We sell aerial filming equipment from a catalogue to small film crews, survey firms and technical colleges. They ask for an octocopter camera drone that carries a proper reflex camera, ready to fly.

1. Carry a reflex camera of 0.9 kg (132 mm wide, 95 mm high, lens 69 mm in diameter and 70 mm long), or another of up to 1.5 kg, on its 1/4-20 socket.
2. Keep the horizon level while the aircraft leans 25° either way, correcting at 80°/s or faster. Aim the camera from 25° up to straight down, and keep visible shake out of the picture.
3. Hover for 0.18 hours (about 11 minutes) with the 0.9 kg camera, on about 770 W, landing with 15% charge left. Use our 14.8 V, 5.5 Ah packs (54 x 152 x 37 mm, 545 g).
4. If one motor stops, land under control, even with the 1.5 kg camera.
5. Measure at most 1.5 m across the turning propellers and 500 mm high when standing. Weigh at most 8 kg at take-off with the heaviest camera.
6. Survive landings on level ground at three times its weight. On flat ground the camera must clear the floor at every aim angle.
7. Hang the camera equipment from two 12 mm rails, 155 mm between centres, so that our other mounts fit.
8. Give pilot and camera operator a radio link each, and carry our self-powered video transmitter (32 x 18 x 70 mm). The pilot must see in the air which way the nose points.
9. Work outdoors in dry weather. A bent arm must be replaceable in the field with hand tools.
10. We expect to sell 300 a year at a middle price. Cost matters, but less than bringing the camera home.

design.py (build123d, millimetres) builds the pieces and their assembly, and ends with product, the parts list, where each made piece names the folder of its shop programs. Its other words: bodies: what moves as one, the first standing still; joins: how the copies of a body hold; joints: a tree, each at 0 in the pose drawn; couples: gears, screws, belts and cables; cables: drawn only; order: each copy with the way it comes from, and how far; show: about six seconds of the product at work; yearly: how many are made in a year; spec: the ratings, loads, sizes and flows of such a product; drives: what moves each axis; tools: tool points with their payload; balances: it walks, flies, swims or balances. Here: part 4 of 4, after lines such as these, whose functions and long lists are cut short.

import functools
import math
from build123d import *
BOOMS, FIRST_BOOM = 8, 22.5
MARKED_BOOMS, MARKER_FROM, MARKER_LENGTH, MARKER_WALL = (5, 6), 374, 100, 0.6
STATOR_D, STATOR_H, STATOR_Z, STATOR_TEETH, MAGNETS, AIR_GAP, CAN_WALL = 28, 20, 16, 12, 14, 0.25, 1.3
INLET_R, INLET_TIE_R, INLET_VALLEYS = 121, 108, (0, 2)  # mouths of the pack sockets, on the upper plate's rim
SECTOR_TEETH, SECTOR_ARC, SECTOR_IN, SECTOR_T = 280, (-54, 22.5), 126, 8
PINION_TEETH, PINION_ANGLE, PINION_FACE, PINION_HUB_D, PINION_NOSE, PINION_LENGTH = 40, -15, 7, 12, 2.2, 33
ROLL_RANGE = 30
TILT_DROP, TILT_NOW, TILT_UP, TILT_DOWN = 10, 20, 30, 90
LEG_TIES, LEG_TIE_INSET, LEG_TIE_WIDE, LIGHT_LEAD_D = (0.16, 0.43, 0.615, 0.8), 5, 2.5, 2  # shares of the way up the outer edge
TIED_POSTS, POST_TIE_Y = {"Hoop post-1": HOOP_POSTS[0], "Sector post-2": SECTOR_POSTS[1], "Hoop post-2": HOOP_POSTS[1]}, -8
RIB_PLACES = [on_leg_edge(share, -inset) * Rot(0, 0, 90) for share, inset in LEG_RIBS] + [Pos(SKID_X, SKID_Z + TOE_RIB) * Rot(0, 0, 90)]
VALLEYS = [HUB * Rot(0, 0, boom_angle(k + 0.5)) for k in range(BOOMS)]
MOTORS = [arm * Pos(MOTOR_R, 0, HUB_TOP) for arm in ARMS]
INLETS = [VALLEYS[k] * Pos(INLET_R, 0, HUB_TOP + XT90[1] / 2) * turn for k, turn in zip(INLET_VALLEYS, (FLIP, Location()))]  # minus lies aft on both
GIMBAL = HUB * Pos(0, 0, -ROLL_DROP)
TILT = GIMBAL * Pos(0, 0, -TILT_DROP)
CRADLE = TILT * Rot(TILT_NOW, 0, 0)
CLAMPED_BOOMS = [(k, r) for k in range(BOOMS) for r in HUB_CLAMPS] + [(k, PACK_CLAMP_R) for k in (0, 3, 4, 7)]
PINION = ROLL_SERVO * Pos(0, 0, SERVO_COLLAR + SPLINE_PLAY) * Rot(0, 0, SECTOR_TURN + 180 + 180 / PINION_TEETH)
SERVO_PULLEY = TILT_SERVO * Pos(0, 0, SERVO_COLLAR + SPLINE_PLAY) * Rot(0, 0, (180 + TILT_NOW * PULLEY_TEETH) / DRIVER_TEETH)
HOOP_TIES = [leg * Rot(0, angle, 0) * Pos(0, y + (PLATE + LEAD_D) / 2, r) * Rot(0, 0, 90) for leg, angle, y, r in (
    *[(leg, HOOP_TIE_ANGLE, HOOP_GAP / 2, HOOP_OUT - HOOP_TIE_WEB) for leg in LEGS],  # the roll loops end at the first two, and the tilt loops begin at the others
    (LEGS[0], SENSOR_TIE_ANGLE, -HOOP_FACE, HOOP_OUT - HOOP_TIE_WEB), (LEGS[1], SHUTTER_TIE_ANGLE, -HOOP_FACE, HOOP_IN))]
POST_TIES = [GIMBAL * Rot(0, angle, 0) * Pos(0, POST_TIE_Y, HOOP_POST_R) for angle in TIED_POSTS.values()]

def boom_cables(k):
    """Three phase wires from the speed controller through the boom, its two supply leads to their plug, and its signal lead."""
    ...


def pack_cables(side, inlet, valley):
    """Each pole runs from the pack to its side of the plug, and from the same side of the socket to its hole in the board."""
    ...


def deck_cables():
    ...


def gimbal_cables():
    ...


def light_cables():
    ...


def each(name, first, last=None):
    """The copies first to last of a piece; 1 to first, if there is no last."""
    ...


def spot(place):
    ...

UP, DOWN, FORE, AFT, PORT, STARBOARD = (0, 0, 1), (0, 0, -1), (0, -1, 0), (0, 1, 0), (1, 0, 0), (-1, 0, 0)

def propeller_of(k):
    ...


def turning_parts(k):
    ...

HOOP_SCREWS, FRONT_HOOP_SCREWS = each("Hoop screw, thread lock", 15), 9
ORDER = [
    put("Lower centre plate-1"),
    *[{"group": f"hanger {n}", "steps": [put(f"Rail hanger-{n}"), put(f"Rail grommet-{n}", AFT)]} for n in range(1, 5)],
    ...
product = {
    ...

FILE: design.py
    "bodies": {
        "frame": ["Lower centre plate-1"],
        **{f"rotor {k + 1}": [*turning_parts(k), f"Propeller adapter-{k + 1}", *each("Adapter screw, thread lock", 3 * k + 1, 3 * k + 3), propeller_of(k),
                              f"Propeller washer-{k + 1}", f"Propeller nut-{k + 1}"] for k in range(BOOMS)},
        "hoop": [*each("Hoop plate", 2), "Roll sector-1", *each("Sector post", 3), *each("Hoop post", 2), *HOOP_SCREWS, *each("Sector screw, thread lock", 3), *each("Pivot block", 2),
                 *each("Pivot bearing outer ring", 2), "Servo plate-1", "Tilt servo-1", *each("Tilt servo screw", 4), *each("Tilt servo nut", 4), "Tilt belt-1", "Tilt potentiometer-1",
                 *each("Potentiometer screw, thread lock", 2), *each("Hoop tie", len(HOOP_TIES)), *each("Post tie", len(POST_TIES))],
        "tray": ["Camera tray-1", *each("Tray cheek", 2), *each("Tilt axle", 2), *each("Pivot bearing inner ring", 2), "Tilt pulley-1", *each("Axle screw, thread lock", 6), *each("Axle nut", 3),
                 *each("Tray screw", 4), *each("Tray nut", 4), "Tilt potentiometer rotor-1", "Camera pad-1", "Camera-1", "Lens-1", "Camera screw-1", "Tray sensor-1", "Video transmitter-1", "Transmitter strap-1", "Tray tie-1"],
        "roll pinion": ["Roll servo output-1", "Roll pinion-1", "Spline screw, thread lock-1", "Pinion set screw, thread lock-1", "Roll potentiometer shaft-1"],
        "servo pulley": ["Tilt servo output-1", "Servo pulley-1", "Spline screw, thread lock-2"]},
    "joins": [
        # Clamps and cups are slit collars. At 0.3 N m a bolt across the slit pulls 500 N, and a collar holds about 4 N m on the boom
        *[[f"Boom clamp-{n}", f"Boom-{k + 1}", "clamp"] for n, (k, _) in enumerate(CLAMPED_BOOMS, 1)],
        *[[f"Motor cup-{n}", f"Boom-{n}", "clamp"] for n in range(1, BOOMS + 1)],
        *[join for n, k in enumerate(MARKED_BOOMS, 1) for join in ([f"Boom marker-{n}", f"Boom-{k + 1}", "glue"], [f"Boom light-{n}", f"Boom marker-{n}", "glue"])],
        *[[f"Cable tie-{n}", other, "tie"] for n in range(1, BOOMS + 1) for other in (f"Speed controller-{n}", "Upper centre plate-1")],
        *[[f"Leg tie-{n}", f"Leg plate-{2 if n <= len(LEG_TIES) else 4}", "tie"] for n in range(1, 2 * len(LEG_TIES) + 1)],
        *[[f"Loop tie-{n}", f"Leg plate-{2 * n}", "tie"] for n in (1, 2)],
        *[[f"Hoop tie-{n}", f"Hoop plate-{plate}", "tie"] for n, plate in enumerate((2, 1, 1, 2), 1)], ["Tray tie-1", "Camera tray-1", "tie"],
        *[[f"Post tie-{n}", name, "tie"] for n, name in enumerate(TIED_POSTS, 1)], ["Head tie-1", "Gimbal top plate-1", "tie"],
        *[[f"Boom bush-{n}", f"Boom-{(n + 1) // 2}", "press"] for n in range(1, 2 * BOOMS + 1)],
        *[join for n in (1, 2) for join in (
            [f"Battery pad-{n}", f"Battery tray-{n}", "glue"], [f"Battery plug-{n}", f"Battery socket-{n}", "press"], ["Servo plate-1", f"Hoop plate-{n}", "glue"],
            [f"Socket tie-{n}", f"Battery socket-{n}", "tie"], [f"Socket tie-{n}", "Upper centre plate-1", "tie"],
            [f"Receiver-{n}", "Deck-1", "glue"], [f"Pivot bearing outer ring-{n}", f"Pivot block-{n}", "press"], [f"Pivot bearing inner ring-{n}", f"Tilt axle-{n}", "press"],
            [f"Port light-{n}", "Skid-1", "glue"], [f"Starboard light-{n}", "Skid-2", "glue"], [f"Foot sleeve-{n}", f"Leg plate-{2 * n - 1}", "glue"])],
        *[join for n in range(1, 5) for join in (
            [f"Battery strap-{n}", f"Battery-{(n + 1) // 2}", "tie"], [f"Battery strap-{n}", f"Battery tray-{(n + 1) // 2}", "tie"], [f"Rail grommet-{n}", f"Rail hanger-{n}", "snap"],
            [f"Rail-{(n + 1) // 2}", f"Rail grommet-{n}", "press"], [f"Rail clamp-{n}", f"Rail-{2 - (n - 1) // 2}", "clamp"], [f"Skid cap-{n}", f"Skid-{(n + 1) // 2}", "press"],
            [f"Rubber foot-{n}", f"Skid-{(n + 1) // 2}", "press"])],
        *[join for n in range(1, 9) for join in (
            [f"Motor socket-{n}", "Distribution board-1", "solder"], [f"Motor plug-{n}", f"Motor socket-{n}", "press"],
            [f"Roller bearing-{n}", f"Roller axle-{(n - 1) % 4 + 1}", "press"], [f"Isolator bush-{n}", f"Gimbal isolator-{n}", "press"])],
        *[[f"Leg rib-{n}", plate, "glue"] for n in range(1, 2 * len(RIB_PLACES) + 1) for plate in (each("Leg plate", 2) if n <= len(RIB_PLACES) else each("Leg plate", 3, 4))],
        ["Flight controller-1", "Flight plate-1", "glue"], ["Inertial unit-1", "Flight plate-1", "glue"], ["Flight regulator-1", "Deck-1", "glue"], ["Servo regulator-1", "Deck-1", "glue"],
        ["Position receiver-1", "Ground plane-1", "glue"], ["Camera pad-1", "Camera tray-1", "glue"], ["Tray sensor-1", "Camera tray-1", "glue"],
        ["Transmitter strap-1", "Video transmitter-1", "tie"], ["Transmitter strap-1", "Camera tray-1", "tie"]],
    "joints": [
        *[{"name": f"rotor {k + 1}", "type": "hinge", "on": "frame", "moves": f"rotor {k + 1}", "at": spot(MOTORS[k] * Pos(0, 0, STATOR_Z)), "axis": UP if k % 2 else DOWN} for k in range(BOOMS)],
        {"name": "roll", "type": "hinge", "on": "frame", "moves": "hoop", "at": spot(GIMBAL), "axis": AFT, "range": [-ROLL_RANGE, ROLL_RANGE]},
        {"name": "tilt", "type": "hinge", "on": "hoop", "moves": "tray", "at": spot(TILT), "axis": PORT, "range": [-TILT_UP - TILT_NOW, TILT_DOWN - TILT_NOW]},
        {"name": "roll pinion", "type": "hinge", "on": "frame", "moves": "roll pinion", "at": spot(PINION), "axis": AFT},
        {"name": "servo pulley", "type": "hinge", "on": "hoop", "moves": "servo pulley", "at": spot(SERVO_PULLEY), "axis": PORT}],
    "couples": [
        {"follows": "roll pinion", "drive": "roll", "ratio": -SECTOR_TEETH / PINION_TEETH, "between": ["Roll pinion-1", "Roll sector-1"]},
        {"follows": "servo pulley", "drive": "tilt", "between": ["Servo pulley-1", "Tilt pulley-1"], "belt": "Tilt belt-1"}],
    "drives": [
        # A rotor hovers at 4,900 rpm, 8 N and 0.15 N m. At full throttle the 620 KV winding itself holds it to 7,000 rpm, 16 N, 0.3 N m and 21 A (25 A on fresh packs)
        *[{"joint": f"rotor {k + 1}", "by": [f"Motor stator-{k + 1}", f"Motor rotor-{k + 1}"], "rated": 0.27, "peak": 0.35, "speed": 42000} for k in range(BOOMS)],
        # Through 7:1 the hoop makes 100 deg/s against the 0.5 N m that levelling takes, and 65 deg/s against its rated torque
        {"joint": "roll", "by": ["Roll servo-1", "Roll servo output-1"], "rated": 3, "peak": 8, "speed": 100},
        {"joint": "tilt", "by": ["Tilt servo-1", "Tilt servo output-1"], "rated": 1.5, "peak": 3, "speed": 120}],
    # The payload is the camera: the 0.9 kg one that is drawn, or another of up to 1.5 kg in its place
    "tools": [{"on": "Camera tray-1", "at": spot(CRADLE), "payload_kg": 1.5}],
    "balances": True,
    # Landing: on flat ground the transmitter under the level tray clears it by 60 mm and the lens by 85, and nothing touches it at any tilt; the lens comes nearest, 43 mm, at 60 deg down.
    #   The roll drive keeps the hoop level, so it stands centred there. For rough ground the flight controller levels the tray below 2 m
    # Supply rails
    #   14.8 V (13.2 to 16.8), two 5.5 Ah packs, 52 A in hover and 170 A in bursts: an XT90 plug each, which is the isolator, and 10 AWG leads from its socket to the distribution board
    #     Regulators and lights are fused; the motors are not, since a blown fuse would stop a rotor in flight
    #     A flight pack has no cut-out of its own: the controller watches its voltage, sounds the buzzer and lands; it is charged off the aircraft
    #   5 V 3 A, flight regulator: flight controller, and through it inertial unit, position receiver, receivers and tray sensor
    #   6 V 6 A, servo regulator: the controller's servo rail, 2.5 A stall for each servo
    # Rotors 1 to 8: 40 A speed controller, two 16 AWG leads with an XT30 plug under the board, a two-core lead from the flight controller, three 16 AWG phase wires through the boom;
    #   no encoder, no brake. The phase wires' bullet plugs and the plugs of the thin leads are not drawn, and a sheathed lead is one cable
    # Roll and tilt: the servo's own amplifier, a three-core lead from the flight controller, and a three-core lead from its potentiometer
    #   The roll potentiometer's lead is tied to the top plate's end, away from the pinion; the tilt potentiometer's is tied taut over the hoop's posts and runs down behind the servo plate
    # Lights: two-core leads from JST sockets under the board; buzzer and pack voltage: a four-core lead between board and flight controller
    # Camera: a shutter lead from the flight controller, a video lead to the transmitter. No stop button: the radio disarms the motors
    # Service loops, of fine-stranded wire and held only at their ends: at roll, from leg to hoop, 175 mm for the tray sensor's and the shutter lead and 167 for the tilt servo's;
    #   at tilt 135 mm from hoop to tray for the sensor's lead, and 110 mm from hoop to camera for the shutter lead
    "cables": [*[lead for k in range(BOOMS) for lead in boom_cables(k)], *[lead for side, inlet, k in zip((1, -1), INLETS, INLET_VALLEYS) for lead in pack_cables(side, inlet, VALLEYS[k])],
               *deck_cables(), *gimbal_cables(), *light_cables()],
    "order": ORDER,
    "show": [{"light": True, "seconds": 0.3},
             *[{"move": {**{f"rotor {k + 1}": 1080 * n for k in range(BOOMS)}, "tilt": tilt, "roll": roll}, "seconds": 1.3, "steady": True}
               for n, (tilt, roll) in enumerate(((-45, 0), (-20, 25), (20, -25), (70, 0), (-TILT_NOW, 0)), 1)]],
    "spec": {"grams": 5900, "volts": 14.8, "watts": 770, "run_hours": 0.18, "use": "outdoor", "mates": [["Camera screw-1", "1/4-20"]]}}
